**Kick-off: frame kit for a 220 mm stretched-X FPV racing quadcopter**

Hobby shops and flying clubs want a frame for first-time racers who build their own craft and fly it through an on-board camera. It must be cheap: price decides before the last gram or the last bit of stiffness. We plan 2,000 a year.

The buyer adds the motors, speed controllers, propellers and battery. We supply the frame with a camera and two electronics boards.

**It must accept**
- four 22xx motors on a 220 mm diagonal, farther apart along the craft than across it, with M3 base holes on 16 and 19 mm, pulling up to 10 N each
- 5-inch (127 mm) propellers, 10 mm clear of each other and 2 mm clear of the frame
- two 36 mm square boards with M3 holes on a 30.5 mm square
- a 22 mm square mini camera with M2 side threads, set by hand anywhere from level to 50 degrees up, and holding its angle at 8 g
- a 200 g battery on a 16 mm strap, pressing with 16 N in an 8 g climb
- an SMA aerial connector.

**Limits**
- Without propellers and battery, it fits a case tray of 225 x 200 x 50 mm at any flying camera angle.
- Frame, camera and boards weigh 140 g at most.
- Beginners solder their own leads, so the surfaces that motor leads lie along must not conduct.
- Crashes are part of the sport. A broken arm must be replaceable alone, with the boards left in place.
- Use is outdoors, 0 to 40 °C, on dusty ground and damp grass.

We have the usual workshop of a model and light-equipment maker: presses, lathes, printers, saws, moulding machines, mills, routers and bending equipment, with outside suppliers for castings, extrusions, finishing, electronics and standard hardware.

The designer's answer:

### What loads the frame

Each motor pulls 10 N upward, 110 mm from the centre. The battery presses with 16 N. The camera weighs 9.8 g, so at 8 g it pulls with under 1 N. Crash loads have no upper limit, so I plan for repair.

### How far to stretch the X

A square X puts the motors 156 mm apart both ways, which isn't stretched. At 55 degrees from the cross axis, the side-by-side spacing is 220 × cos 55° = 126 mm, and 127 mm propellers collide. I take 49 degrees: 144.3 mm across and 166.0 mm along. The propellers then clear each other by 17.3 and 39.0 mm. The nearest parts of the nose stay 3.1 mm outside the propeller circles.

### Making one arm replaceable

| Choice | Taken | Alternative | Why it loses |
|---|---|---|---|
| Arms | four separate | one-piece cross | one break scraps all four |
| Clamp threads | tapped braces | eight loose nuts | each nut must be held during a repair |
| Arm sheet | glass-epoxy | phenolic laminate | cheaper, but too weak for racing |
| Plate sheet | phenolic laminate | carbon-epoxy | dearer, and it conducts beside soldered leads |
| Camera mount | friction tilt | fixed wedge | one angle only |

Each arm root lies between a bottom and a middle plate, held by two M3 screws from below. The inner screws use the boards' 30.5 mm square, so they also carry the boards. Two flat braces on the middle plate hold all eight threads.

The two holes lie on opposite sides of the arm's centre line. That makes an arm left- or right-handed, and the same piece turned over serves as the other hand.

### Does a cheap laminate carry the thrust?

The arm is 6 mm thick with a 9 mm shank. Its weakest section is at the outer screw, 79.7 mm from the motor. A local swell leaves 7.0 mm of material beside the hole and a section modulus of 37 mm³.

- **Stress:** 10 × 79.7 / 37 = 22 MPa. Phenolic laminate breaks at about 120 MPa, glass-epoxy at about 340 MPa.
- **Bending:** in glass-epoxy, 10 × 74³ / (3 × 18,000 × 148) = 0.5 mm, plus some give in the clamp.
- **Clamp:** 0.4 N m gives 0.4 / (0.2 × 0.003) = 670 N per screw. The thrust moment asks 10 × 88.5 / 8.8 = 101 N of the outer one, which carries more than the inner.
- **Plates:** two arms bend the centre with 2 × 10 × 83 = 1,660 N mm. Over the 8 mm between plate mid-planes that is 208 N. The middle plate is 30 mm wide there, so it sees 208 / (30 × 2) = 3.5 MPa.

Phenolic carries the thrust, insulates and costs least, so I take it for the plates. An arm of it would break near 120 × 37 / 79.7 = 56 N, which a 550 g craft landing on one arm at 11 g reaches. That is too weak for racing, so the arms are glass-epoxy. It costs more than phenolic but insulates too, and breaks near 340 × 37 / 79.7 = 158 N. Carbon-epoxy at about 50 GPa and 600 MPa would be 2.8 times stiffer and 1.8 times stronger than that, but it conducts.

### Room for two boards under the battery

Four 30 mm standoffs hold the top plate. From brace to top plate there is 19 mm. The 0.5 mm brace covers, two 5 mm nylon spacer layers, two 1.6 mm boards and the end studs leave 1.9 mm free.

Through a bare metal brace, a badly soldered lead could short the battery. So each brace has a nylon cover over its top and sides, held under two board spacers. Its skirt ends 0.2 mm above the middle plate, so that the cover rests on the brace.

I treat the top plate as a 71 mm beam between standoffs, with 22 mm of width left at the worst row of slots. The battery gives 16 × 71 / 4 = 284 N mm, or 284 / 14.7 = 19 MPa. It sags at most 1.2 mm, which stays clear of the studs. Over the feed socket, where the strap passes, that leaves 2.4 - 1.2 = 1.2 mm, so the strap's thickness must be settled before release.

### A camera tilt without a mechanism

The camera bay is 28 mm wide and the camera 22 mm. A soft clip on each front standoff fills the 3 mm gap with an ear. One M2 screw per side passes through side plate and ear into the camera, and squeezes the ear.

At 8 g the camera needs about 0.8 N × 10 mm = 0.008 N m. If each screw squeezes with 50 N, friction of 0.3 at a 2.5 mm radius gives 2 × 50 × 0.3 × 2.5 = 75 N mm, or 0.075 N m. The squeeze is an assumption.

Upward travel ends at 60 degrees, where the lens meets the top plate's notch. Turning, the case passes the power board with 1.7 mm to spare.

### Pieces and how they are made

| Piece | Material | Process | What the process asks |
|---|---|---|---|
| 4 arms | glass-epoxy, 6 mm | routed | a second hold for the other chamfer; carbide cutters and dust extraction |
| Bottom, middle, top plates | phenolic laminate, 2 mm | routed | holes and slots cut before the outline |
| 2 side plates | phenolic laminate, 1.5 mm | routed | a small cutter for the tab reliefs |
| 2 braces | aluminium 7075-T6, 3 mm | milled, tapped, anodised | all features from one face |
| 4 standoffs | aluminium 6061-T6 | turned, tapped, anodised | a thread at each end |
| 2 camera clips | TPU | injection moulded | lips soft enough to strip off the core |
| 2 brace covers | nylon | injection moulded | a gate near the middle, to fill 0.5 mm walls |

At 2,000 frames a year, routing needs no dedicated tooling for the sheet pieces. Only the 4,000 clips and 4,000 brace covers need moulds.

The outer clamp screws have 2 mm of thread in the brace. At about 300 MPa in shear that strips near π × 3 × 2 × 0.75 × 300 = 4.2 kN, six times the preload.

Bought parts are the ISO 7380 screws, nylon spacers and nuts, M2 camera screws, boards, camera and plugs.

### Leads

A two-core lead feeds the upper board from the lower one. Its six-way plug fits no four-way socket. A 50 mm three-core lead runs over the camera case, with slack for the tilt. The speed-controller pads face the open sides, and the battery pads face the tail.

### Building and repairing

1. Stand the eight clamp screws in the bottom plate. Drop on the arms, middle plate and braces, then tighten from below.
2. Lay a cover over each brace, add the spacers and boards, and plug in the feed.
3. Fit standoffs, clips and side plates, then the camera and its lead.
4. Close with the top plate, and set the tilt.

To change an arm, take out its two screws from below, slacken the others and slide the arm outward. The inner screw backs out of its board spacer, which is held if it turns. The boards stay in.

### Check against the brief

| Target | Verdict |
|---|---|
| 220 mm stretched X | met: 144.3 x 166.0 mm |
| Propeller gaps 10 and 2 mm | met: 17.3 and 3.1 mm |
| Motor, board and camera fits | met: M3 slots from 16 to 19 mm; M3 holes on 30.5 mm; a 28 mm bay less two 3 mm ears, with M2 screws |
| 10 N per motor | met: 22 MPa in the arm, of about 340 |
| 16 N from the battery | met: 19 MPa in the top plate, of about 120 |
| 16 mm strap, SMA connector | met in width: 20 mm slots, 6.5 mm hole; the strap's thickness is open |
| Tilt 0 to 50° | met: 0 to 60° |
| Tilt holds at 8 g | to be tested |
| Tray 225 x 200 x 50 mm | met: 203 x 179 x 43 mm, the height at 60° tilt; motors have 40 mm above the arms |
| 140 g | to be weighed: 111 + 27 = 138 g, which leaves only 2 g for errors in the estimate, the missing nose guard, the edge sealing and the board coating; glass-epoxy arms take 30 cm³ × 0.5 g/cm³ = 15 g more than phenolic ones, and the brace covers 1 g |
| No conduction along motor leads | met: arms and plates insulate, and nylon covers the metal braces near the boards |
| One arm replaceable | met: it slides out once its two screws are removed from below and the others slackened, and the other three inner screws keep the boards |
| Crashes | to be tested before release: an arm breaks near 158 N, where phenolic would break near 56 N |
| 0 to 40 °C, damp and dust | to be tested; cut laminate edges can take up water and must be sealed, and the open boards need a protective coating; neither is specified yet |
| Low price | not costed: the kit must be priced, and the shops and clubs must be asked for a price ceiling |

**Weak spots**
- **Crashes:** an arm breaks near 158 N. A 550 g craft landing on one arm reaches that at 158 / (0.55 × 9.81) = 29 g. The outer clamp screw then carries 158 × 88.5 / 8.8 = 1,590 N, more than its preload, so the clamp opens before the arm breaks. Carbon-epoxy of the same thickness would raise the figure to about 280 N with no change of outline, but gives up the insulation and some of the price. Drop tests on one arm, clamped in its frame, must show whether 158 N is enough for racing and whether the arm still breaks before the plates. I would not release the frame to fly until they do.
- **Vibration:** with 40 g at its tip, an arm rings near 110 Hz. The motors pass through that speed, and it may disturb the gyro. A filter for that frequency has to be set in the flight controller and proved in flight before release.
- **Lens:** at 60 degrees it stands 5 mm above the top screw heads, and at level 6.5 mm ahead of the plates, open to a crash. The nose needs a guard outside the camera's view, which isn't in the model yet.
- **Side plates:** they are pinched by only 0.15 mm of extra height, so their grip varies with the sheet and the standoffs. The height tolerances of both must together stay under that 0.15 mm.

design.py (build123d, millimetres) builds the pieces and their assembly, and ends with product, the parts list, where each made piece names the folder of its shop programs. Its other words: bodies: what moves as one, the first standing still; joins: how the copies of a body hold; joints: a tree, each at 0 in the pose drawn; holds_by: the pair that keeps a setting, or hand, or load; stops: copies that meet at the end of a range; cables: drawn only; order: each copy with the way it comes from, and how far; show: about six seconds of the product at work; carries: the load of its use; yearly: how many are made in a year; spec: the ratings, loads, sizes and flows of such a product; tools: tool points with their payload.

FILE: design.py
"""Frame kit of a 220 mm stretched-X FPV racing quadcopter, carrying a mini camera and a two-board stack.

The nose points to -y. Motors, propellers and battery are the buyer's: the kit has no drives.
"""
import math

from build123d import *


ARM_SHEET = "FR4"  # glass-epoxy: phenolic arms would break near 56 N
LAMINATE = "phenolic laminate"
ALLOY, BRACE_ALLOY = "aluminium 6061-T6", "aluminium 7075-T6"
SOFT = "TPU"  # 95 Shore A; the clips are moulded in it, without the layer lines of a print

# Screws: ISO 7380 M3, and flanged M2 button heads at the camera
M3, M3_PITCH, M3_CORE, M3_CLEAR = 3, 0.5, 2.5, 3.2
M3_MOUTH, M3_LEAD = 3.4, 3.8  # lead-ins of a tapped hole and of a clearance hole
HEAD_D, HEAD_H, HEAD_RIM, HEAD_TOP_D, KEY, KEY_DEPTH = 5.7, 1.65, 0.3, 2.7, 2, 1.1
STANDOFF_SCREW, EYE_SCREW, STACK_SCREW = 8, 12, 16  # lengths
M2, M2_PITCH, M2_CLEAR, CAMERA_SCREW = 2, 0.4, 2.2, 8  # the length
CAP_D, CAP_H, CAP_TOP_D, CAP_KEY = 3.5, 1.4, 1.8, 1.3
FLANGE_D, FLANGE_T = 4.7, 0.4  # covers the side plate's hole

# Layers, from the floor up; the frame stands on its lower screw heads
PLATE_T, ARM_T, BRACE_T, SIDE_T, STANDOFF_L = 2, 6, 3, 1.5, 30
COVER_T = 0.5  # the wall of the brace covers, on which the boards' spacers stand
Z_BOTTOM = HEAD_H
Z_ARM = Z_BOTTOM + PLATE_T
Z_MIDDLE = Z_ARM + ARM_T
Z_BRACE = Z_MIDDLE + PLATE_T
Z_STACK = Z_BRACE + BRACE_T + COVER_T
Z_TOP = Z_ARM + STANDOFF_L

# Plan
DIAGONAL = 220  # between opposite motor axes
ARM_ANGLE = 49  # of each arm, from the cross axis
MOTOR_R = DIAGONAL / 2
STACK = 30.5  # the standard square of flight controllers, for M3
EYE = (18.8, 23.8)  # outer clamp screw
FRONT_POST, REAR_POST = (12.8, -44), (8.7, 27)
CAMERA_BAY = 28  # between the side plates; the front standoffs leave room to tilt for mini cameras only
CAMERA_W = 22  # the standard width and height of mini FPV cameras
SIDE_X, TAB_Y = (CAMERA_BAY + SIDE_T) / 2, -30.8
PIVOT_Y, Z_PIVOT = -31.7, Z_ARM + STANDOFF_L / 2  # one axis for the holes of side plates and clips
TILT, TILT_MOST = 30, 60  # camera angle as drawn, and at its upper stop; it is flown between 0 and that
TILT_LEAST = -30.5  # below level, where its lens meets the ground


def turned(point, angle):
    c, s = math.cos(math.radians(angle)), math.sin(math.radians(angle))
    return (point[0] * c - point[1] * s, point[0] * s + point[1] * c)


def on_arm(along, across, radius, end=1):
    """A corner of a plate, measured along and across the rear (end = 1) or front (-1) arm on the +x side."""
    x, y = turned((along, across), ARM_ANGLE)
    return (x, end * y, radius)


def pair(x, y):
    return [(x, y), (-x, y)]


def four(x, y):
    return pair(x, y) + pair(x, -y)


def about_y(half):
    """All corners of an outline that is symmetric about the y axis."""
    return half + [(-x, y, r) for x, y, r in reversed(half) if x]


def about_x(half):
    return half + [(x, -y, r) for x, y, r in reversed(half) if y]


STACK_HOLES = four(STACK / 2, STACK / 2)
EYE_HOLES = four(*EYE)
POST_HOLES = pair(*FRONT_POST) + pair(*REAR_POST)
TAN_ARM = math.tan(math.radians(ARM_ANGLE))
SIN_ARM, COS_ARM = math.sin(math.radians(ARM_ANGLE)), math.cos(math.radians(ARM_ANGLE))

# Arm: x runs from the frame's centre to the motor. Corners are (x, y, radius).
ARM_W, ARM_CHAMFER = 9, 1
FORK_GAP, FORK_ROOT, PRONG = 8, 8, 19
PAD_SIDE = [(-15.8, ARM_W / 2, 18), (-7.2, 12.6, 4.8), (0, 7.6, 4.5), (6.2, 12, 4.3), (9.8, 9.7, 4),
            (PRONG, 7.1, 1.5), (PRONG, FORK_GAP / 2, 1.3), (FORK_ROOT, FORK_GAP / 2, 3.5)]  # from the motor axis
MOTOR_BORE, MOTOR_NEAR, MOTOR_FAR = 8, 16, 19  # the standard 16 x 19 M3 base of 22xx motors
MOTOR_SLOTS = [(turned((MOTOR_NEAR / 2, 0), a), turned((MOTOR_FAR / 2, 0), a)) for a in range(45, 360, 90)]
ROOT_GAP, ROOT_R = 0.2, 1.5  # the mitred roots stand this far apart at the centre, and limit one another's swing
ROOT_TIP = turned((ROOT_GAP / 2, ROOT_GAP / 2), -ARM_ANGLE)
ARM_CORNERS = [(*ROOT_TIP, ROOT_R),
               (ROOT_TIP[0] + (ARM_W / 2 + ROOT_TIP[1]) / TAN_ARM, -ARM_W / 2, ROOT_R),
               *about_x([(MOTOR_R + x, -y, r) for x, y, r in PAD_SIDE]),
               (ROOT_TIP[0] + (ARM_W / 2 - ROOT_TIP[1]) * TAN_ARM, ARM_W / 2, ROOT_R)]
ARM_HOLES = [turned(STACK_HOLES[0], -ARM_ANGLE), turned(EYE, -ARM_ANGLE)]
SWELL_R, SWELL_BLEND = 4.3, 3  # round both screws; the outer swell lies under the middle plate's lobe

# Bottom plate
BOTTOM_REACH, BOTTOM_WAIST_R = 36, 33  # along each arm, and the sweep between two arms
BOTTOM_NOSE = [(0, -35.8, 8), (10, -48.2, 3), (16.5, -48.2, 3), (18.1, -32, 6)]
BOTTOM_TAIL = [(19.4, 31, 3), (5.5, 31, 3), (0, 26.5, 5)]
BOTTOM_CORNERS = about_y([*BOTTOM_NOSE, on_arm(BOTTOM_REACH, -ARM_W / 2, 2.5, -1),
                          (ARM_W / 2 / SIN_ARM, 0, BOTTOM_WAIST_R),
                          on_arm(BOTTOM_REACH, -ARM_W / 2, 2.5), *BOTTOM_TAIL])
TIE_W, TIE_X, TIE_FROM, TIE_TO = 3.2, 7.6, -29.2, -25
TIE_SLOTS = list(zip(pair(TIE_X, TIE_FROM), pair(TIE_X, TIE_TO)))

# Middle plate: a lobe over each arm, flush with the arm's outer edge
LOBE_REACH, LOBE_INNER, MIDDLE_WAIST_R, MIDDLE_END_R = 35.7, 5.8, 28, 15
MIDDLE_CHAMFER = 0.4
MIDDLE_HOLE = 3.4  # it drops over eight standing screws at once
MIDDLE_CORNERS = about_y([(0, -LOBE_INNER / COS_ARM, MIDDLE_END_R),
                          on_arm(LOBE_REACH, LOBE_INNER, 6.5, -1), on_arm(LOBE_REACH, -ARM_W / 2, 3.5, -1),
                          (ARM_W / 2 / SIN_ARM, 0, MIDDLE_WAIST_R),
                          on_arm(LOBE_REACH, -ARM_W / 2, 3.5), on_arm(LOBE_REACH, LOBE_INNER, 6.5),
                          (0, LOBE_INNER / COS_ARM, MIDDLE_END_R)])

# Top plate. Slots are given by the centres of their ends.
TOP_CORNERS = about_y([(0, -32.1, 4), (8.8, -38.6, 2), (8.9, -46.2, 2.5), (12.7, -48.8, 3), (16.6, -46.4, 2.5),
                       (18.6, -12.3, 6), (20, -9, 6), (19.1, 18.3, 6), (10.3, 31.8, 20), (8.1, 42.7, 2),
                       (3.1, 46.2, 0.9), (3.1, 40.4, 2.8)])
VENT_W = 2
CHEVRONS, CHEVRON_PITCH, CHEVRON_INNER, CHEVRON_OUTER = 5, 5.6, (2.1, -4.7), (8.2, -9.8)
CHEVRON_PAIR = list(zip(pair(*CHEVRON_INNER), pair(*CHEVRON_OUTER)))
HOOK, HOOK_PITCH, HOOK_SLOPE = (-1.7, 16.2), 3.3, 34  # the hooked vent: centre of its bow, spacing of its four slots
HOOK_X = [HOOK[0] + k * HOOK_PITCH for k in (-1, 0, 1, 2)]
HOOK_DROP = HOOK_PITCH * math.tan(math.radians(HOOK_SLOPE))
HOOK_KNEE, HOOK_SHORT, HOOK_LONG = 8.2, 13.2, 17.2
HOOK_SLOTS = [((HOOK_X[2], HOOK[1]), (HOOK_X[2], HOOK_KNEE)),
              ((HOOK_X[2], HOOK_KNEE), (HOOK_X[3], HOOK_KNEE - HOOK_DROP)),
              ((HOOK_X[3], HOOK_KNEE - HOOK_DROP), (HOOK_X[3], HOOK_LONG)),
              ((HOOK_X[0], HOOK_SHORT), (HOOK_X[0], HOOK_KNEE)),
              ((HOOK_X[0], HOOK_KNEE), (HOOK_X[3], HOOK_KNEE - 3 * HOOK_DROP)),
              (HOOK, (HOOK_X[1], HOOK_KNEE - HOOK_DROP))]
STRAP_W = 3.2  # for a battery strap 16 wide
STRAP_SLOTS = list(zip(pair(15.6, 11.3), pair(16.1, -5.6)))
ANTENNA_D, ANTENNA_Y = 6.5, 33.4  # for an SMA bulkhead connector
SPARE_D, SPARE_HOLES = 3, pair(15.5, 17) + pair(6, 33.7)
WHIP_D, WHIP_HOLES = 2, pair(5.5, 40.1)  # for the receiver's aerials

# Side plate: x runs aft from its tabs, y up from its lower shoulder
PINCH = 0.15  # it is this much taller than the standoffs, so the top screws spring both plates on to its shoulders
SIDE_H = STANDOFF_L + PINCH
TAB_W, TAB_H, TAB_SLOT_W, TAB_SLOT_L = 3.45, 1.8, 1.6, 4.4  # the tab's corners wedge between the slot's round ends, 0.09 tight
TAB_SLOTS = list(zip(*(pair(SIDE_X, TAB_Y + way * (TAB_SLOT_L - TAB_SLOT_W) / 2) for way in (-1, 1))))
TAB_LEAD, RELIEF_D = 0.4, 1.6  # rounded tips and relieved roots
SIDE_FRONT, SIDE_REAR, PIVOT_D, PIVOT_HOLE = -9, 5, 3.2, (PIVOT_Y - TAB_Y, SIDE_H / 2)
SIDE_STEP, SIDE_STEP_FROM, SIDE_STEP_TO = 3.8, 12, 16  # clears the arm's swell, the middle plate's lobe and the brace cover
SIDE_CORNERS = [(SIDE_FRONT, 0, 1), (SIDE_STEP, 0, 0), (SIDE_STEP, SIDE_STEP_FROM, 2), (SIDE_REAR, SIDE_STEP_TO, 2),
                (SIDE_REAR, SIDE_H, 0.5), (SIDE_FRONT, SIDE_H, 1)]

# Brace, as it lies on the +x side: a flat strap. The outer screw ends 1 below its face, and those four threads strip at some 4 kN.
BRACE_HOLES = [(x, way * y) for x, y in (STACK_HOLES[0], EYE) for way in (1, -1)]
EYE_D, BRACE_BLEND, BRACE_CHAMFER, BRACE_MOUTH = 7, 2.5, 0.4, 3.8
BRACE_BACK = 2  # from the centre line
COVER_PLAY, COVER_FOOT = 0.2, 0.2  # the brace cover's gaps, round the brace and over the middle plate
BRACE_WEB = about_x([(6.7, 9.5, 12), (19.4, 12.7, 3.3), (17.6, 23, 0), (16.2, 23, 0), (9, 12.3, 10), (BRACE_BACK, 9.3, 3)])

# Standoff
POST_D, POST_WAIST_D, POST_END, POST_TAPER, POST_CHAMFER = 6, 4.6, 6.5, 2, 0.2
POST_THREAD, POST_DRILL, DRILL_POINT = 7.5, 9.5, 118

# Camera clip, about the axis of the +x front standoff; turned over, it serves the other side
CLIP_D, CLIP_H, CLIP_BORE = 8.4, 7, POST_WAIST_D - 0.2  # the sleeve grips the waist
CLIP_MOUTH, CLIP_LEAD = 3.6, 0.4  # it snaps on from the outside
EAR_T = (CAMERA_BAY - CAMERA_W) / 2  # the ear fills the gap between camera and side plate, and is the tilt's friction pad
EAR_X, EAR_HOLE_Y, EAR_END = CAMERA_W / 2 - FRONT_POST[0], PIVOT_Y - FRONT_POST[1], 3


# Nylon stack hardware: the lower spacers take the 2.5 mm by which the kit's inner clamp screws stand proud of the brace covers.
HEX_AF, SPACER_L, SPACER_STUD, SPACER_DEPTH, NUT_H = 5.5, 5, 5, 4, 2.4

# Boards, 36 x 36 on the 30.5 square; their parts are (x, y, length, width, height, angle)
BOARD, BOARD_T, BOARD_R = 36, 1.6, 1.5
Z_POWER = Z_STACK + SPACER_L
Z_UPPER_SPACER = Z_POWER + BOARD_T
Z_CONTROLLER = Z_UPPER_SPACER + SPACER_L
Z_NUT = Z_CONTROLLER + BOARD_T
POWER_PARTS = [(-4.5, -5, 6, 6, 3, 0), (4.5, -5, 6, 6, 3, 0), (-4.5, 4, 4, 5, 1.5, 0), (4.5, 4, 4, 5, 1.5, 0),
               (0, 10.5, 6.3, 3.2, 0.8, 0), *((x, y, 3.2, 1.6, 1.6, 90) for x, y in pair(10, -5))]
PAD_L, PAD_W, PAD_H, PAD_ROW = 4, 3, 0.1, 15.8
SIDE_PADS = four(PAD_ROW, 6.5) + four(PAD_ROW, 10.3)  # a pair for each speed controller, at the open sides
FRONT_PADS = pair(9, -PAD_ROW) + pair(3.5, -PAD_ROW)  # for six-motor craft; behind the camera they stay bare
PIN_D, PIN_PITCH, PIN_ROW, PINS = 1, 2.54, 16.3, 4
SIGNAL_PINS = (-6, PIN_ROW)  # the flight controller's outputs to the speed controllers
BATTERY_PADS, BATTERY_PAD = pair(2.8, PAD_ROW), 4  # plus and minus, for the buyer's battery lead
CHIP, CHIP_AT, CHIP_LEGS, LEG_PITCH, LEG = 10, (1, -1), 16, 0.5, (1, 0.25, 0.7)  # the processor, an LQFP-64
CONTROLLER_PARTS = [(*CHIP_AT, CHIP, CHIP, 1.4, 45), (-9, -7, 4, 4, 0.9, 0), (-10.5, 5, 9.7, 4.4, 1.1, 90), (-1, 12, 4, 4, 2, 0),
                    (9, 8, 3.2, 2.5, 0.8, 0), (-6, -14.5, 4, 3, 1.6, 0), *((10.2, y, 1.6, 0.8, 0.8, 0) for y in (-9, -7, -5))]
WAYS, WAY_PITCH = 4, 1  # JST SH connectors
FEED_WAYS = 6  # so wide that the battery feed's plug enters no other socket
SOCKET_L, SOCKET_H, SOCKET_WALL, SOCKET_DEPTH, SOCKET_TAIL = 4.3, 2.9, 0.5, 3, (0.3, 0.4, 2)
PLUG_H, PLUG_L, PLUG_KEY, PLUG_FLANGE = SOCKET_H - 2 * SOCKET_WALL, 5, 0.4, 0.8
PLUG_OUT = PLUG_L - SOCKET_DEPTH
PLUG_GRIP = 0.04
SIDE_SOCKET_Y, END_SOCKET_X, USB_Y = -7.5, 8, 1.5
USB_W, USB_L, USB_H, USB_WALL = 7.4, 5, 2.4, 0.25  # micro-USB B
USB_WINDOW, USB_WINDOWS = 0.8, pair(2.3, -1.5)

# Mini camera: it looks along -y from its pivot
CAMERA_FRONT, CAMERA_BACK, CAMERA_R, CAMERA_EDGE = 7, 7, 2.5, 0.6
CAMERA_SPARE = 6  # the spare side threads, over and under the pivot
CAMERA_THREAD = 5.5  # the depth of their brass inserts
NOSE_W, NOSE_R, NOSE_SLOPE = 17, 1.5, 30  # the case tapers to its front, and so swings clear of the front standoffs
GROOVE, FLUTES_Y, SEAM_Y = 0.4, (-5, -3.8), 4  # two flutes round the taper, and the seam of the back cover
CAMERA_SOCKET_H = 3
LENS_THREAD, LENS_PITCH, LENS_SEAT, HOLDER_D, HOLDER_L = 12, 0.5, 4, 15, 2.5  # the standard M12 lens mount
HOLDER_FRONT = CAMERA_FRONT + HOLDER_L
LOCK_D, LOCK_L, LOCK_RIBS, LOCK_RIB_D = 14.5, 3, 24, 0.9
LENS_D, LENS_NECK, LENS_FLARE, GLASS_D, GLASS_SEAT, GLASS_PLAY = 16, 4.5, 3, 13, 1.2, 0.05
PUPIL_D, PUPIL_DEPTH = 3.5, 1.5  # the funnel behind the front glass
LENS_REACH = 23  # from the pivot; at full tilt the barrel stops in the top plate's notch

# Leads of 28 AWG wire
WIRE_D, WIRE_BEND = 0.8, 2.5
LEAD_R = 12.9  # the camera lead rounds the case's corner this far from the pivot, and so passes the power board at any tilt
LEAD_ROUND = [(0, 31, 0), (-3, 62, -0.3)]  # its points on that arc: x, angle from the case's back, and drift in x
LEAD_BOW = (2.5, -29, 31.8)  # it is 50 long, and its slack bows out to here under the top plate

UP = (Align.CENTER, Align.CENTER, Align.MIN)
DOWN = (Align.CENTER, Align.CENTER, Align.MAX)


def outline(corners):
    """The face inside straight edges through corners (x, y, radius)."""
    with BuildSketch() as sketch:
        with BuildLine():
            FilletPolyline(*[c[:2] for c in corners], radius=[c[2] for c in corners], close=True)
        make_face()
    return sketch.sketch


def slots(ends, width):
    """Round-ended slots, each between two centres."""
    with BuildSketch() as sketch:
        for a, b in ends:
            SlotCenterPoint((Vector(a) + Vector(b)) / 2, b, width)
    return sketch.sketch


def on_circles(centres, radius):
    """Picks the vertices at which circles meet the rest of an outline."""
    return lambda v: any(abs(math.dist((v.X, v.Y), centre) - radius) < 1e-4 for centre in centres)


def lead_in():
    """The cone that chamfers the lower mouth of a clamp screw's hole."""
    return Solid.make_cone(M3_LEAD / 2, 0, M3_LEAD / 2)


def make_arm():
    with BuildPart() as arm:
        with BuildSketch() as plan:
            add(outline(ARM_CORNERS))
            with Locations(*ARM_HOLES):
                Circle(SWELL_R)
            fillet(plan.vertices().filter_by(on_circles(ARM_HOLES, SWELL_R)), SWELL_BLEND)
        extrude(amount=ARM_T)
        chamfer(arm.edges().group_by(Axis.Z)[0] + arm.edges().group_by(Axis.Z)[-1], ARM_CHAMFER)
        with Locations(*[(x, y, ARM_T) for x, y in ARM_HOLES]):
            CounterSinkHole(M3_CLEAR / 2, M3_LEAD / 2, counter_sink_angle=90)
        with Locations(*ARM_HOLES):
            add(lead_in(), mode=Mode.SUBTRACT)
        with Locations((MOTOR_R, 0)):
            Hole(MOTOR_BORE / 2)
        extrude(Pos(MOTOR_R, 0) * slots(MOTOR_SLOTS, M3_CLEAR), ARM_T, mode=Mode.SUBTRACT)
    return arm.part


def make_bottom_plate():
    with BuildPart() as plate:
        extrude(outline(BOTTOM_CORNERS), PLATE_T)
        with Locations(*STACK_HOLES, *EYE_HOLES, *POST_HOLES):
            Hole(M3_CLEAR / 2)
            add(lead_in(), mode=Mode.SUBTRACT)
        extrude(slots(TAB_SLOTS, TAB_SLOT_W), PLATE_T, mode=Mode.SUBTRACT)
        extrude(slots(TIE_SLOTS, TIE_W), PLATE_T, mode=Mode.SUBTRACT)
    return plate.part


def make_middle_plate():
    with BuildPart() as plate:
        extrude(outline(MIDDLE_CORNERS), PLATE_T)
        chamfer(plate.edges().group_by(Axis.Z)[-1], MIDDLE_CHAMFER)
        with Locations(*STACK_HOLES, *EYE_HOLES):
            Hole(MIDDLE_HOLE / 2)
    return plate.part


def make_top_plate():
    with BuildPart() as plate:
        extrude(outline(TOP_CORNERS), PLATE_T)
        for d, places in ((M3_CLEAR, POST_HOLES), (SPARE_D, SPARE_HOLES), (WHIP_D, WHIP_HOLES), (ANTENNA_D, [(0, ANTENNA_Y)])):
            with Locations(*places):
                Hole(d / 2)
        with BuildSketch():
            add(slots(TAB_SLOTS, TAB_SLOT_W))
            add(slots(STRAP_SLOTS, STRAP_W))
            with Locations(*[(0, -k * CHEVRON_PITCH) for k in range(CHEVRONS)]):
                add(slots(CHEVRON_PAIR, VENT_W))
            add(slots(HOOK_SLOTS, VENT_W))
            SlotArc(Edge.make_circle(HOOK_PITCH, Plane(HOOK), 0, 180), VENT_W)
        extrude(amount=PLATE_T, mode=Mode.SUBTRACT)
    return plate.part


def make_side_plate():
    with BuildPart() as plate:
        with BuildSketch():
            add(outline(SIDE_CORNERS))
            with Locations((0, SIDE_H / 2)):
                RectangleRounded(TAB_W, SIDE_H + 2 * TAB_H, TAB_LEAD)
                with GridLocations(TAB_W + RELIEF_D, SIDE_H, 2, 2):
                    Circle(RELIEF_D / 2, mode=Mode.SUBTRACT)
        extrude(amount=SIDE_T)
        with Locations(PIVOT_HOLE):
            Hole(PIVOT_D / 2)
    return plate.part


def brace_plan(growth=0):
    """The outline of a brace, or one that runs outside it by the growth."""
    with BuildSketch() as plan:
        add(outline(BRACE_WEB))
        with Locations(*BRACE_HOLES[2:]):
            Circle(EYE_D / 2)
        fillet(plan.vertices().filter_by(on_circles(EYE_HOLES, EYE_D / 2)), BRACE_BLEND)
        if growth:
            offset(amount=growth)
    return plan.sketch


def make_brace():
    with BuildPart() as brace:
        extrude(brace_plan(), BRACE_T, dir=(0, 0, 1))
        chamfer(brace.edges().group_by(Axis.Z)[-1], BRACE_CHAMFER)
        with Locations(*[(x, y, BRACE_T) for x, y in BRACE_HOLES]):
            CounterSinkHole(M3 / 2, BRACE_MOUTH / 2, counter_sink_angle=90)
    return brace.part


def make_brace_cover():
    """A cap over the brace's top and sides, measured from the brace's foot."""
    with BuildPart() as cover:
        extrude(Pos(0, 0, COVER_FOOT) * brace_plan(COVER_PLAY + COVER_T), BRACE_T + COVER_T - COVER_FOOT, dir=(0, 0, 1))
        extrude(brace_plan(COVER_PLAY), BRACE_T, dir=(0, 0, 1), mode=Mode.SUBTRACT)
        with Locations(*BRACE_HOLES[:2]):
            Hole(MIDDLE_HOLE / 2)
    return cover.part


def make_standoff():
    end, waist, middle = POST_D / 2, POST_WAIST_D / 2, STANDOFF_L / 2
    point = M3_CORE / 2 / math.tan(math.radians(DRILL_POINT / 2))
    with BuildPart() as standoff:
        with BuildSketch(Plane.XZ):
            Polygon((M3_MOUTH / 2, 0), (end - POST_CHAMFER, 0), (end, POST_CHAMFER), (end, POST_END),
                    (waist, POST_END + POST_TAPER), (waist, middle), (0, middle), (0, POST_DRILL + point),
                    (M3_CORE / 2, POST_DRILL), (M3_CORE / 2, POST_THREAD), (M3 / 2, POST_THREAD),
                    (M3 / 2, (M3_MOUTH - M3) / 2), align=None)
        revolve(axis=Axis.Z)
        mirror(about=Plane.XY.offset(middle))
    return standoff.part


def make_button_screw(length):
    with BuildPart() as screw:
        with BuildSketch(Plane.XZ):
            with BuildLine():
                Polyline((HEAD_TOP_D / 2, HEAD_H), (0, HEAD_H), (0, -length), (M3_CORE / 2, -length),
                         (M3 / 2, M3_PITCH / 2 - length), (M3 / 2, 0), (HEAD_D / 2, 0), (HEAD_D / 2, HEAD_RIM))
                RadiusArc((HEAD_D / 2, HEAD_RIM), (HEAD_TOP_D / 2, HEAD_H), -M3)
            make_face()
        revolve(axis=Axis.Z)
        with BuildSketch(Plane.XY.offset(HEAD_H)):
            RegularPolygon(KEY / 2, 6, major_radius=False)
        extrude(amount=-KEY_DEPTH, mode=Mode.SUBTRACT)
    return screw.part


def make_camera_screw():
    with BuildPart() as screw:
        with BuildSketch(Plane.XZ):
            with BuildLine():
                Polyline((CAP_TOP_D / 2, CAP_H), (0, CAP_H), (0, -CAMERA_SCREW), ((M2 - M2_PITCH) / 2, -CAMERA_SCREW),
                         (M2 / 2, M2_PITCH / 2 - CAMERA_SCREW), (M2 / 2, 0), (FLANGE_D / 2, 0), (FLANGE_D / 2, FLANGE_T), (CAP_D / 2, FLANGE_T))
                RadiusArc((CAP_D / 2, FLANGE_T), (CAP_TOP_D / 2, CAP_H), -M2)
            make_face()
        revolve(axis=Axis.Z)
        with BuildSketch(Plane.XY.offset(CAP_H)):
            RegularPolygon(CAP_KEY / 2, 6, major_radius=False)
        extrude(amount=FLANGE_T - CAP_H, mode=Mode.SUBTRACT)
    return screw.part


def make_camera_clip():
    with BuildPart() as clip:
        with BuildSketch() as plan:
            Circle(CLIP_D / 2)
            with Locations((EAR_X, 0)):
                Rectangle(EAR_T, EAR_HOLE_Y + EAR_END, align=(Align.MIN, Align.MIN))
                Rectangle(CLIP_D, CLIP_D, align=(Align.MAX, Align.CENTER), mode=Mode.SUBTRACT)
            Circle(CLIP_BORE / 2, mode=Mode.SUBTRACT)
            Rectangle(CLIP_D, CLIP_MOUTH, align=(Align.MAX, Align.CENTER), mode=Mode.SUBTRACT)
            chamfer(plan.vertices().group_by(Axis.X)[0].sort_by_distance((0, 0, 0))[:2], CLIP_LEAD)
        extrude(amount=CLIP_H / 2, both=True)
        with Locations(Plane((0, EAR_HOLE_Y, 0), z_dir=(1, 0, 0))):
            Hole(M2_CLEAR / 2)
    return clip.part


def make_spacer():
    with BuildPart() as spacer:
        with BuildSketch():
            RegularPolygon(HEX_AF / 2, 6, major_radius=False, rotation=30)
        extrude(amount=SPACER_L)
        Cylinder(M3 / 2, SPACER_L + SPACER_STUD, align=UP)
        chamfer(spacer.edges().group_by(Axis.Z)[-1], M3_PITCH / 2)
        Cylinder(M3 / 2, SPACER_DEPTH, align=UP, mode=Mode.SUBTRACT)
    return spacer.part


def make_stack_nut():
    with BuildPart() as nut:
        with BuildSketch():
            RegularPolygon(HEX_AF / 2, 6, major_radius=False, rotation=30)
        extrude(amount=NUT_H)
        Hole(M3 / 2)
    return nut.part


def make_board(parts):
    with BuildPart() as board:
        with BuildSketch():
            RectangleRounded(BOARD, BOARD, BOARD_R)
            with Locations(*STACK_HOLES):
                Circle(M3_CLEAR / 2, mode=Mode.SUBTRACT)
        extrude(amount=BOARD_T)
        for x, y, length, width, height, angle in parts:
            with Locations((x, y, BOARD_T)):
                Box(length, width, height, rotation=(0, 0, angle), align=UP)
    return board.part


def make_power_board():
    with BuildPart() as board:
        add(make_board(POWER_PARTS))
        with GridLocations(2 * PIN_ROW, PIN_PITCH, 2, PINS):
            Hole(PIN_D / 2)
        for places, size in ((SIDE_PADS, (PAD_L, PAD_W)), (FRONT_PADS, (PAD_W, PAD_L)), (BATTERY_PADS, (BATTERY_PAD, BATTERY_PAD))):
            with Locations(*[(x, y, BOARD_T) for x, y in places]):
                Box(*size, PAD_H, align=UP)
    return board.part


def make_flight_controller():
    with BuildPart() as board:
        add(make_board(CONTROLLER_PARTS))
        with Locations(SIGNAL_PINS), GridLocations(PIN_PITCH, 0, PINS, 1):
            Hole(PIN_D / 2)
        with Locations((*CHIP_AT, BOARD_T)), PolarLocations(CHIP / 2 + LEG[0] / 4, 4, 45), GridLocations(0, LEG_PITCH, 1, CHIP_LEGS):
            Box(*LEG, align=UP)
    return board.part


def plug_section(ways, grip=0):
    """The section of a plug across y; two bevelled corners key it."""
    with BuildSketch() as sketch:
        Rectangle((ways + 1) * WAY_PITCH + grip, PLUG_H + grip)
        chamfer(sketch.vertices().group_by(Axis.Y)[-1], PLUG_KEY)
    return Plane.XZ * sketch.sketch


def make_wire_socket(ways):
    """Its mouth lies at y = 0 and opens toward +y."""
    with BuildPart() as socket:
        Box((ways + 1) * WAY_PITCH + 2 * SOCKET_WALL, SOCKET_L, SOCKET_H, align=(Align.CENTER, Align.MAX, Align.MIN))
        extrude(Pos(0, 0, SOCKET_H / 2) * plug_section(ways), SOCKET_DEPTH, dir=(0, -1, 0), mode=Mode.SUBTRACT)
        with Locations((0, -SOCKET_L)), GridLocations(WAY_PITCH, 0, ways, 1):
            Box(*SOCKET_TAIL, align=(Align.CENTER, Align.MAX, Align.MIN))
    return socket.part


def make_lead_plug(ways):
    """About the mouth of its socket; it is gripped by the flange at its back."""
    with BuildPart() as plug:
        extrude(Pos(0, PLUG_OUT) * plug_section(ways, PLUG_GRIP), PLUG_L, dir=(0, -1, 0))
        with Locations((0, PLUG_OUT - PLUG_FLANGE / 2)):
            Box((ways + 3) * WAY_PITCH, PLUG_FLANGE, PLUG_H + PLUG_FLANGE)
    return plug.part


def make_usb_socket():
    with BuildPart() as socket:
        Box(USB_W, USB_L, USB_H, align=(Align.CENTER, Align.MAX, Align.MIN))
        chamfer(socket.edges().filter_by(Axis.Y).group_by(Axis.Z)[0], USB_H / 3)
        offset(amount=-USB_WALL, openings=socket.faces().sort_by(Axis.Y)[-1], kind=Kind.INTERSECTION)
        with Locations(*[(x, y, USB_H) for x, y in USB_WINDOWS]):
            Box(USB_WINDOW, USB_WINDOW, 2 * USB_WALL, align=DOWN, mode=Mode.SUBTRACT)
    return socket.part


def nose_section(y, inset=0):
    """The section of the camera's taper at y from the pivot."""
    growth = (y + CAMERA_FRONT) * math.tan(math.radians(NOSE_SLOPE)) - inset
    with BuildSketch(Plane.XZ.offset(-y)) as sketch:
        RectangleRounded(NOSE_W + 2 * growth, NOSE_W + 2 * growth, NOSE_R + growth)
    return sketch.sketch


def make_camera_case():
    with BuildPart() as case:
        with BuildSketch(Plane.YZ):
            with Locations(((CAMERA_BACK - CAMERA_FRONT) / 2, 0)):
                RectangleRounded(CAMERA_FRONT + CAMERA_BACK, CAMERA_W, CAMERA_R)
        extrude(amount=CAMERA_W / 2, both=True)
        fillet(case.edges().group_by(Axis.X)[0] + case.edges().group_by(Axis.X)[-1], CAMERA_EDGE)
        loft([nose_section(-CAMERA_FRONT), nose_section(CAMERA_BACK)], mode=Mode.INTERSECT)
        for y in FLUTES_Y:
            extrude(nose_section(y, -GROOVE) - nose_section(y, GROOVE), GROOVE / 2, both=True, mode=Mode.SUBTRACT)
        with BuildSketch(Plane.XZ.offset(-SEAM_Y)):
            Rectangle(2 * CAMERA_W, 2 * CAMERA_W)
            RectangleRounded(CAMERA_W - GROOVE, CAMERA_W - GROOVE, CAMERA_EDGE, mode=Mode.SUBTRACT)
        extrude(amount=GROOVE / 2, both=True, mode=Mode.SUBTRACT)
        for side in (1, -1):
            with Locations(Plane((side * CAMERA_W / 2, 0, 0), x_dir=(0, 0, 1), z_dir=(side, 0, 0))):
                with Locations((0, 0), (CAMERA_SPARE, 0), (-CAMERA_SPARE, 0)):
                    Cylinder(M2 / 2, CAMERA_THREAD, align=DOWN, mode=Mode.SUBTRACT)
        with Locations(Plane.XZ.offset(HOLDER_FRONT)):
            Cylinder(HOLDER_D / 2, HOLDER_L, align=DOWN)
            Cylinder(LENS_THREAD / 2, LENS_SEAT + 2 * LENS_PITCH, align=DOWN, mode=Mode.SUBTRACT)
        extrude(Pos(0, CAMERA_BACK, CAMERA_SOCKET_H) * plug_section(WAYS), SOCKET_DEPTH, dir=(0, -1, 0), mode=Mode.SUBTRACT)
    return case.part


def make_camera_lens():
    """Along z from the camera's pivot: M12 barrel, ribbed lock ring and hood."""
    neck = HOLDER_FRONT + LOCK_L + LENS_NECK
    with BuildPart() as lens:
        with BuildSketch(Plane.XZ):
            Polygon((0, HOLDER_FRONT - LENS_SEAT), (LENS_THREAD / 2, HOLDER_FRONT - LENS_SEAT), (LENS_THREAD / 2, neck),
                    (LENS_D / 2, neck + LENS_FLARE), (LENS_D / 2, LENS_REACH), (GLASS_D / 2 + GLASS_SEAT / 2, LENS_REACH),
                    (GLASS_D / 2, LENS_REACH - GLASS_SEAT / 2), (GLASS_D / 2, LENS_REACH - GLASS_SEAT), (0, LENS_REACH - GLASS_SEAT), align=None)
        revolve(axis=Axis.Z)
        with BuildSketch(Plane.XY.offset(HOLDER_FRONT)):
            Circle(LOCK_D / 2)
            with PolarLocations(LOCK_D / 2, LOCK_RIBS):
                Circle(LOCK_RIB_D / 2, mode=Mode.SUBTRACT)
        extrude(amount=LOCK_L)
        with Locations((0, 0, LENS_REACH - GLASS_SEAT)):
            Cone(PUPIL_D / 2, GLASS_D / 2 - GLASS_SEAT, PUPIL_DEPTH, align=DOWN, mode=Mode.SUBTRACT)
    return lens.part


def make_lens_glass():
    rim = (GLASS_D - GLASS_PLAY) / 2
    with BuildPart() as glass:
        with BuildSketch(Plane.XZ):
            with BuildLine():
                Polyline((0, GLASS_SEAT), (0, 0), (rim, 0), (rim, GLASS_SEAT / 2))
                TangentArc((0, GLASS_SEAT), (rim, GLASS_SEAT / 2), tangent=(1, 0))
            make_face()
        revolve(axis=Axis.Z)
    return glass.part

CAMERA = Location((0, PIVOT_Y, Z_PIVOT), (-TILT, 0, 0))
LENS = CAMERA * Rot(90, 0, 0)
CAMERA_SIDES = [CAMERA * Rot(0, 90 * side, 0) for side in (1, -1)]  # z points out along the pivot
CAMERA_PLUG = CAMERA * Pos(0, CAMERA_BACK, CAMERA_SOCKET_H)
FRONT_SOCKET = Location((END_SOCKET_X, -BOARD / 2, Z_NUT), (0, 0, 180))  # for the camera
FEED_SOCKET = Location((-BOARD / 2, 0, Z_NUT), (0, 0, 90))  # at the open side
FRONT_PLUG, FEED_PLUG = (socket * Pos(0, 0, SOCKET_H / 2) for socket in (FRONT_SOCKET, FEED_SOCKET))

if __name__ == "__main__":
    arm, bottom_plate, middle_plate, top_plate = make_arm(), make_bottom_plate(), make_middle_plate(), make_top_plate()
    side_plate, brace, brace_cover, standoff = make_side_plate(), make_brace(), make_brace_cover(), make_standoff()
    standoff_screw, eye_screw, stack_screw = (make_button_screw(n) for n in (STANDOFF_SCREW, EYE_SCREW, STACK_SCREW))
    spacer, stack_nut, wire_socket, lead_plug = make_spacer(), make_stack_nut(), make_wire_socket(WAYS), make_lead_plug(WAYS)
    camera_clip, camera_screw = make_camera_clip(), make_camera_screw()
    assembly = Compound(children=[
        Pos(0, 0, Z_BOTTOM) * bottom_plate,  # Bottom plate-1
        *[Location((0, 0, Z_ARM), (0, 0, half + ARM_ANGLE)) * arm for half in (0, 180)],  # Arm
        *[Location((0, 0, Z_MIDDLE), (180, 0, half + ARM_ANGLE)) * arm for half in (0, 180)],  # Arm
        Pos(0, 0, Z_MIDDLE) * middle_plate,  # Middle plate-1
        *[Location((0, 0, Z_BRACE), (0, 0, half)) * brace for half in (0, 180)],  # Brace
        *[Location((0, 0, Z_BRACE), (0, 0, half)) * brace_cover for half in (0, 180)],  # Brace cover
        *[Location((x, y, Z_BOTTOM), (180, 0, 0)) * eye_screw for x, y in EYE_HOLES],  # Outer clamp screw
        *[Location((x, y, Z_BOTTOM), (180, 0, 0)) * stack_screw for x, y in STACK_HOLES],  # Inner clamp screw
        *[Pos(x, y, Z_ARM) * standoff for x, y in POST_HOLES],  # Standoff
        *[Location((x, y, Z_BOTTOM), (180, 0, 0)) * standoff_screw for x, y in POST_HOLES],  # Standoff screw
        *[Location((x - SIDE_T / 2, y, Z_ARM - PINCH / 2), (90, 90, 0)) * side_plate for x, y in pair(SIDE_X, TAB_Y)],  # Side plate
        Pos(0, 0, Z_TOP) * top_plate,  # Top plate-1
        *[Pos(x, y, Z_TOP + PLATE_T) * standoff_screw for x, y in POST_HOLES],  # Standoff screw
        *[Pos(x, y, z) * spacer for z in (Z_STACK, Z_UPPER_SPACER) for x, y in STACK_HOLES],  # Board spacer
        Pos(0, 0, Z_POWER) * make_power_board(),  # Power board-1
        Pos(0, 0, Z_CONTROLLER) * make_flight_controller(),  # Flight controller-1
        Pos(END_SOCKET_X, BOARD / 2, Z_NUT) * wire_socket,  # Wire socket-1
        FRONT_SOCKET * wire_socket,  # Wire socket-2
        Location((BOARD / 2, SIDE_SOCKET_Y, Z_NUT), (0, 0, -90)) * wire_socket,  # Wire socket-3
        FEED_SOCKET * make_wire_socket(FEED_WAYS),  # Feed socket-1
        Location((BOARD / 2, USB_Y, Z_NUT), (0, 0, -90)) * make_usb_socket(),  # USB socket-1
        *[Pos(x, y, Z_NUT) * stack_nut for x, y in STACK_HOLES],  # Board nut
        CAMERA * make_camera_case(),  # Camera case-1
        LENS * make_camera_lens(),  # Camera lens-1
        LENS * Pos(0, 0, LENS_REACH - GLASS_SEAT) * make_lens_glass(),  # Lens glass-1
        *[Location((x, y, Z_PIVOT), (0, half, 0)) * camera_clip for (x, y), half in zip(pair(*FRONT_POST), (0, 180))],  # Camera clip
        *[side * Pos(0, 0, CAMERA_BAY / 2 + SIDE_T) * camera_screw for side in CAMERA_SIDES],  # Camera screw
        *[place * lead_plug for place in (CAMERA_PLUG, FRONT_PLUG)],  # Lead plug
        FEED_PLUG * make_lead_plug(FEED_WAYS),  # Feed plug-1
    ])


def copies(name, first, last):
    return [f"{name}-{k}" for k in range(first, last + 1)]


def thread(male, d, pitch, start, end):
    return {"male": male, "d": d, "pitch": pitch, "from": list(start), "to": list(end)}


def waypoint(body, place, point, heading):
    """A point of a cable and its heading there, both given about place."""
    spot = (place * Pos(point)).position
    return [body, list(spot), list(((place * Pos(Vector(point) + Vector(heading))).position - spot).normalized())]


def camera_wire(way, colour):
    """From one way of the camera's plug up over the corner of its case, and in a slack bow to the same way at the flight controller's front socket."""
    x = (way - (WAYS + 1) / 2) * WAY_PITCH
    return {"d": WIRE_D, "finish": f"{colour} plastic", "through": [
        waypoint("camera", CAMERA_PLUG, (x, PLUG_OUT, 0), (0, 1, 0)),
        *(waypoint("camera", CAMERA, (x + aside, *turned((LEAD_R, 0), a)), (drift, *turned((0, 1), a))) for aside, a, drift in LEAD_ROUND),
        waypoint("frame", Pos(LEAD_BOW), (0, x + WAY_PITCH / 2, 0), (1, 0, 0)),
        waypoint("frame", FRONT_PLUG, (x, PLUG_OUT, 0), (0, -1, 0))]}


def feed_wire(k, colour):
    """Soldered in a plated hole of the power board, out of the side, and in a half loop up into the feed plug."""
    x, drop = k * PIN_PITCH / 2, Z_NUT + SOCKET_H / 2 - Z_UPPER_SPACER
    return {"d": WIRE_D, "finish": f"{colour} plastic", "through": [
        waypoint("frame", FEED_PLUG, (x, PIN_ROW - BOARD / 2, -drop), (0, 0, 1)),
        *(waypoint("frame", FEED_PLUG, (x, y, WIRE_BEND - drop), (0, 1, 0)) for y in (PIN_ROW - BOARD / 2 + WIRE_BEND, PLUG_OUT)),
        waypoint("frame", FEED_PLUG, (x, PLUG_OUT + (drop - WIRE_BEND) / 2, (WIRE_BEND - drop) / 2), (0, 0, 1)),
        waypoint("frame", FEED_PLUG, (k * 1.5 * WAY_PITCH, PLUG_OUT, 0), (0, -1, 0))]}


CARBON, RED, BLACK = "#55555e plastic", "#f0382e anodised aluminium", "#2c2c30 plastic"
IVORY = "#f0ead8 plastic"
SCREW_STEEL = "alloy steel 42CrMo4"  # class 12.9
CAMERA_UNIT = "mini FPV camera 22 x 22, 5 V 0.4 W, with M12 lens"
POWER_UNIT = "power distribution board 36 x 36, 14.8 V 4 x 25 A"
CONTROLLER_UNIT = "F4 flight controller 36 x 36 with gyro and video overlay, 14.8 V 2 W, 5 V 1 A out"
CAMERA_COPIES = ["Camera case-1", "Camera lens-1", "Lens glass-1"]
MOTOR_SEATS = [[*turned((MOTOR_R, 0), a), Z_MIDDLE] for a in (ARM_ANGLE, 180 + ARM_ANGLE, -ARM_ANGLE, 180 - ARM_ANGLE)]

product = {
    "name": "220 mm stretched-X FPV quadcopter frame",
    "yearly": 2000,
    "pieces": {
        "Arm": {"folder": "arm", "material": ARM_SHEET, "finish": CARBON},
        "Bottom plate": {"folder": "bottom_plate", "material": LAMINATE, "finish": CARBON},
        "Middle plate": {"folder": "middle_plate", "material": LAMINATE, "finish": CARBON},
        "Top plate": {"folder": "top_plate", "material": LAMINATE, "finish": CARBON},
        "Side plate": {"folder": "side_plate", "material": LAMINATE, "finish": CARBON},
        "Brace": {"folder": "brace", "material": BRACE_ALLOY, "finish": RED,
                  "threads": [thread(False, M3, M3_PITCH, (x, y, 0), (x, y, BRACE_T)) for x, y in BRACE_HOLES]},
        "Brace cover": {"folder": "brace_cover", "material": "PA6", "finish": BLACK},
        "Standoff": {"folder": "standoff", "material": ALLOY, "finish": RED,
                     "threads": [thread(False, M3, M3_PITCH, (0, 0, 0), (0, 0, POST_THREAD)),
                                 thread(False, M3, M3_PITCH, (0, 0, STANDOFF_L), (0, 0, STANDOFF_L - POST_THREAD))]},
        "Camera clip": {"folder": "camera_clip", "material": SOFT, "finish": "#f0382e plastic"},
        # The M3 screws go in with medium threadlocker at 0.4 N m; only their threads are listed
        "Standoff screw": {"bought": f"ISO7380 M3x{STANDOFF_SCREW}", "material": SCREW_STEEL, "finish": "nickel"},
        "Outer clamp screw": {"bought": f"ISO7380 M3x{EYE_SCREW}", "material": SCREW_STEEL, "finish": "nickel"},
        "Inner clamp screw": {"bought": f"ISO7380 M3x{STACK_SCREW}", "material": SCREW_STEEL, "finish": "nickel"},
        "Board spacer": {"bought": "male-female hexagon standoff M3 x 5 + 5, nylon", "material": "PA6", "finish": BLACK, "grams": 0.15,
                         "threads": [thread(False, M3, M3_PITCH, (0, 0, 0), (0, 0, SPACER_DEPTH)),
                                     thread(True, M3, M3_PITCH, (0, 0, SPACER_L), (0, 0, SPACER_L + SPACER_STUD))]},
        "Board nut": {"bought": "hexagon nut M3, nylon", "material": "PA6", "finish": BLACK, "grams": 0.06,
                      "threads": [thread(False, M3, M3_PITCH, (0, 0, 0), (0, 0, NUT_H))]},
        "Power board": {"bought": POWER_UNIT, "material": "FR4", "finish": BLACK, "grams": 7.5},
        "Flight controller": {"bought": CONTROLLER_UNIT, "material": "FR4", "finish": BLACK, "grams": 6},
        "Wire socket": {"bought": CONTROLLER_UNIT, "material": "PA6", "finish": IVORY, "grams": 0.1},
        "Feed socket": {"bought": CONTROLLER_UNIT, "material": "PA6", "finish": IVORY, "grams": 0.13},
        "USB socket": {"bought": CONTROLLER_UNIT, "material": "stainless steel 304", "finish": "nickel", "grams": 0.2},
        "Camera case": {"bought": CAMERA_UNIT, "material": "ABS", "finish": "#ff7a14 plastic", "grams": 6,
                        "threads": [*(thread(False, M2, M2_PITCH, (s * CAMERA_W / 2, 0, 0), (s * (CAMERA_W / 2 - CAMERA_THREAD), 0, 0)) for s in (1, -1)),
                                    thread(False, LENS_THREAD, LENS_PITCH, (0, -HOLDER_FRONT, 0), (0, LENS_SEAT - HOLDER_FRONT, 0))]},
        "Camera lens": {"bought": CAMERA_UNIT, "material": "aluminium 6061-T6", "finish": "black paint", "grams": 3.5,
                        "threads": [thread(True, LENS_THREAD, LENS_PITCH, (0, 0, HOLDER_FRONT - LENS_SEAT), (0, 0, HOLDER_FRONT))]},
        "Lens glass": {"bought": CAMERA_UNIT, "material": "glass", "finish": "clear", "grams": 0.3},
        "Camera screw": {"bought": f"flanged button head socket screw M2 x {CAMERA_SCREW}, with nylon locking patch",
                         "material": SCREW_STEEL, "finish": "nickel", "grams": 0.3, "threads": [thread(True, M2, M2_PITCH, (0, 0, 0), (0, 0, -CAMERA_SCREW))]},
        "Lead plug": {"bought": "JST SH plug, four ways, keyed", "material": "PA6", "finish": IVORY, "grams": 0.05},
        "Feed plug": {"bought": "JST SH plug, six ways, keyed", "material": "PA6", "finish": IVORY, "grams": 0.07},
    },
    "bodies": {"frame": ["Bottom plate-1"], "camera": [*CAMERA_COPIES, *copies("Camera screw", 1, 2), "Lead plug-1"]},
    "joins": [["Lens glass-1", "Camera lens-1", "glue"],
              *([f"Camera clip-{k}", f"Standoff-{k}", "snap"] for k in (1, 2)),
              *([side, plate, "press"] for side in copies("Side plate", 1, 2) for plate in ("Bottom plate-1", "Top plate-1")),
              # the plugs hold by their own friction ribs, as sold, and pull out by hand
              ["Lead plug-1", "Camera case-1", "press"], ["Lead plug-2", "Wire socket-2", "press"], ["Feed plug-1", "Feed socket-1", "press"]],
    # The four rotor axes are the empty motor seats. The tilt is set by hand with both camera screws slackened, and they then squeeze the clips' ears against it.
    "joints": [{"name": "camera tilt", "type": "hinge", "on": "frame", "moves": "camera", "at": [0, PIVOT_Y, Z_PIVOT], "axis": [-1, 0, 0],
                "range": [TILT_LEAST - TILT, TILT_MOST - TILT], "holds_by": ["Camera case-1", "Camera clip-1"]}],
    "stops": [{"joint": "camera tilt", "at": TILT_MOST - TILT, "between": ["Camera lens-1", "Top plate-1"]}],
    # Battery rail: 14.8 V, 72 A at full throttle. The buyer solders the pack's XT60 lead to the two rear pads of the power board,
    # and four speed controllers to the four pairs at its sides. Pulling that plug is the only hard stop: such craft have no switch or fuse.
    # Controller feed: 14.8 V, 0.2 A, red and black wires from two plated holes of the power board to the six-way side socket of the flight controller, which carries the gyro.
    # 5 V rail: from the flight controller's 1 A regulator, 0.08 A from its four-way front socket by the red and black wires to the camera; the yellow one brings the video back.
    # At both ends of the camera lead, way 1 is 5 V, way 2 ground and way 3 video; way 4 is empty
    "cables": [camera_wire(1, "red"), camera_wire(2, "black"), camera_wire(3, "yellow"), feed_wire(-1, "red"), feed_wire(1, "black")],
    "order": [
        {"put": ["Bottom plate-1"]},
        # The clamp screws stand in the plate, their heads on a tray with holes for the driver, and locate all that follows.
        # They are driven once the braces lie on them, the inner ones first.
        {"put": copies("Outer clamp screw", 1, 4), "from": [0, 0, -1], "travel": 20},
        {"put": copies("Inner clamp screw", 1, 4), "from": [0, 0, -1], "travel": 20},
        *[{"put": [name], "from": [0, 0, 1], "travel": 18} for name in copies("Arm", 1, 4)],
        {"put": ["Middle plate-1"], "from": [0, 0, 1], "travel": 22},
        {"put": copies("Brace", 1, 2), "from": [0, 0, 1], "travel": 28},
        {"put": copies("Brace cover", 1, 2), "from": [0, 0, 1], "travel": 32},
        {"put": copies("Board spacer", 1, 4), "from": [0, 0, 1], "travel": 35},
        {"put": ["Power board-1"], "from": [0, 0, 1], "travel": 45},
        {"put": copies("Board spacer", 5, 8), "from": [0, 0, 1], "travel": 55},
        {"put": ["Flight controller-1", *copies("Wire socket", 1, 3), "Feed socket-1", "USB socket-1"], "from": [0, 0, 1], "travel": 65},
        {"put": copies("Board nut", 1, 4), "from": [0, 0, 1], "travel": 72},
        {"put": ["Feed plug-1"], "from": [-1, 0, 0], "travel": 15},
        {"put": copies("Standoff", 1, 4), "from": [0, 0, 1], "travel": 35},
        {"put": copies("Standoff screw", 1, 4), "from": [0, 0, -1], "travel": 12},
        *[{"put": [f"Camera clip-{k}"], "from": [way, 0, 0], "travel": 15} for k, way in ((1, 1), (2, -1))],
        {"put": copies("Side plate", 1, 2), "from": [0, 0, 1], "travel": 40},
        {"group": "camera", "steps": [{"put": CAMERA_COPIES}, {"put": ["Lead plug-1"], "from": [0, *turned((1, 0), -TILT)], "travel": 10}]},
        {"put": ["@camera"], "from": [0, 0, 1], "travel": 40},
        *[{"put": [f"Camera screw-{k}"], "from": [way, 0, 0], "travel": 15} for k, way in ((1, 1), (2, -1))],
        {"put": ["Lead plug-2"], "path": [[0, -PLUG_L, 0], [0, 0, 40]]},
        {"put": ["Top plate-1"], "from": [0, 0, 1], "travel": 85},
        {"put": copies("Standoff screw", 5, 8), "from": [0, 0, 1], "travel": 100},
    ],
    "show": [{"move": {"camera tilt": -TILT}, "seconds": 1.5},
             {"move": {"camera tilt": TILT_MOST - TILT}, "seconds": 3},
             {"move": {"camera tilt": 0}, "seconds": 1.5}],
    "tools": [{"on": "Top plate-1", "at": [0, 0, Z_TOP + PLATE_T], "payload_kg": 0.2}],  # the battery
    "carries": [{"on": ["Top plate-1"], "newtons": 16}],  # the battery at 8 g in a climb
    "spec": {"grams": 111 + 27,
             "mates": [["Bottom plate-1", f"holes {STACK}"]],
             "loads": [{"on": f"Arm-{k}", "newtons": 10, "way": [0, 0, 1], "at": seat} for k, seat in enumerate(MOTOR_SEATS, 1)]},  # full thrust
}
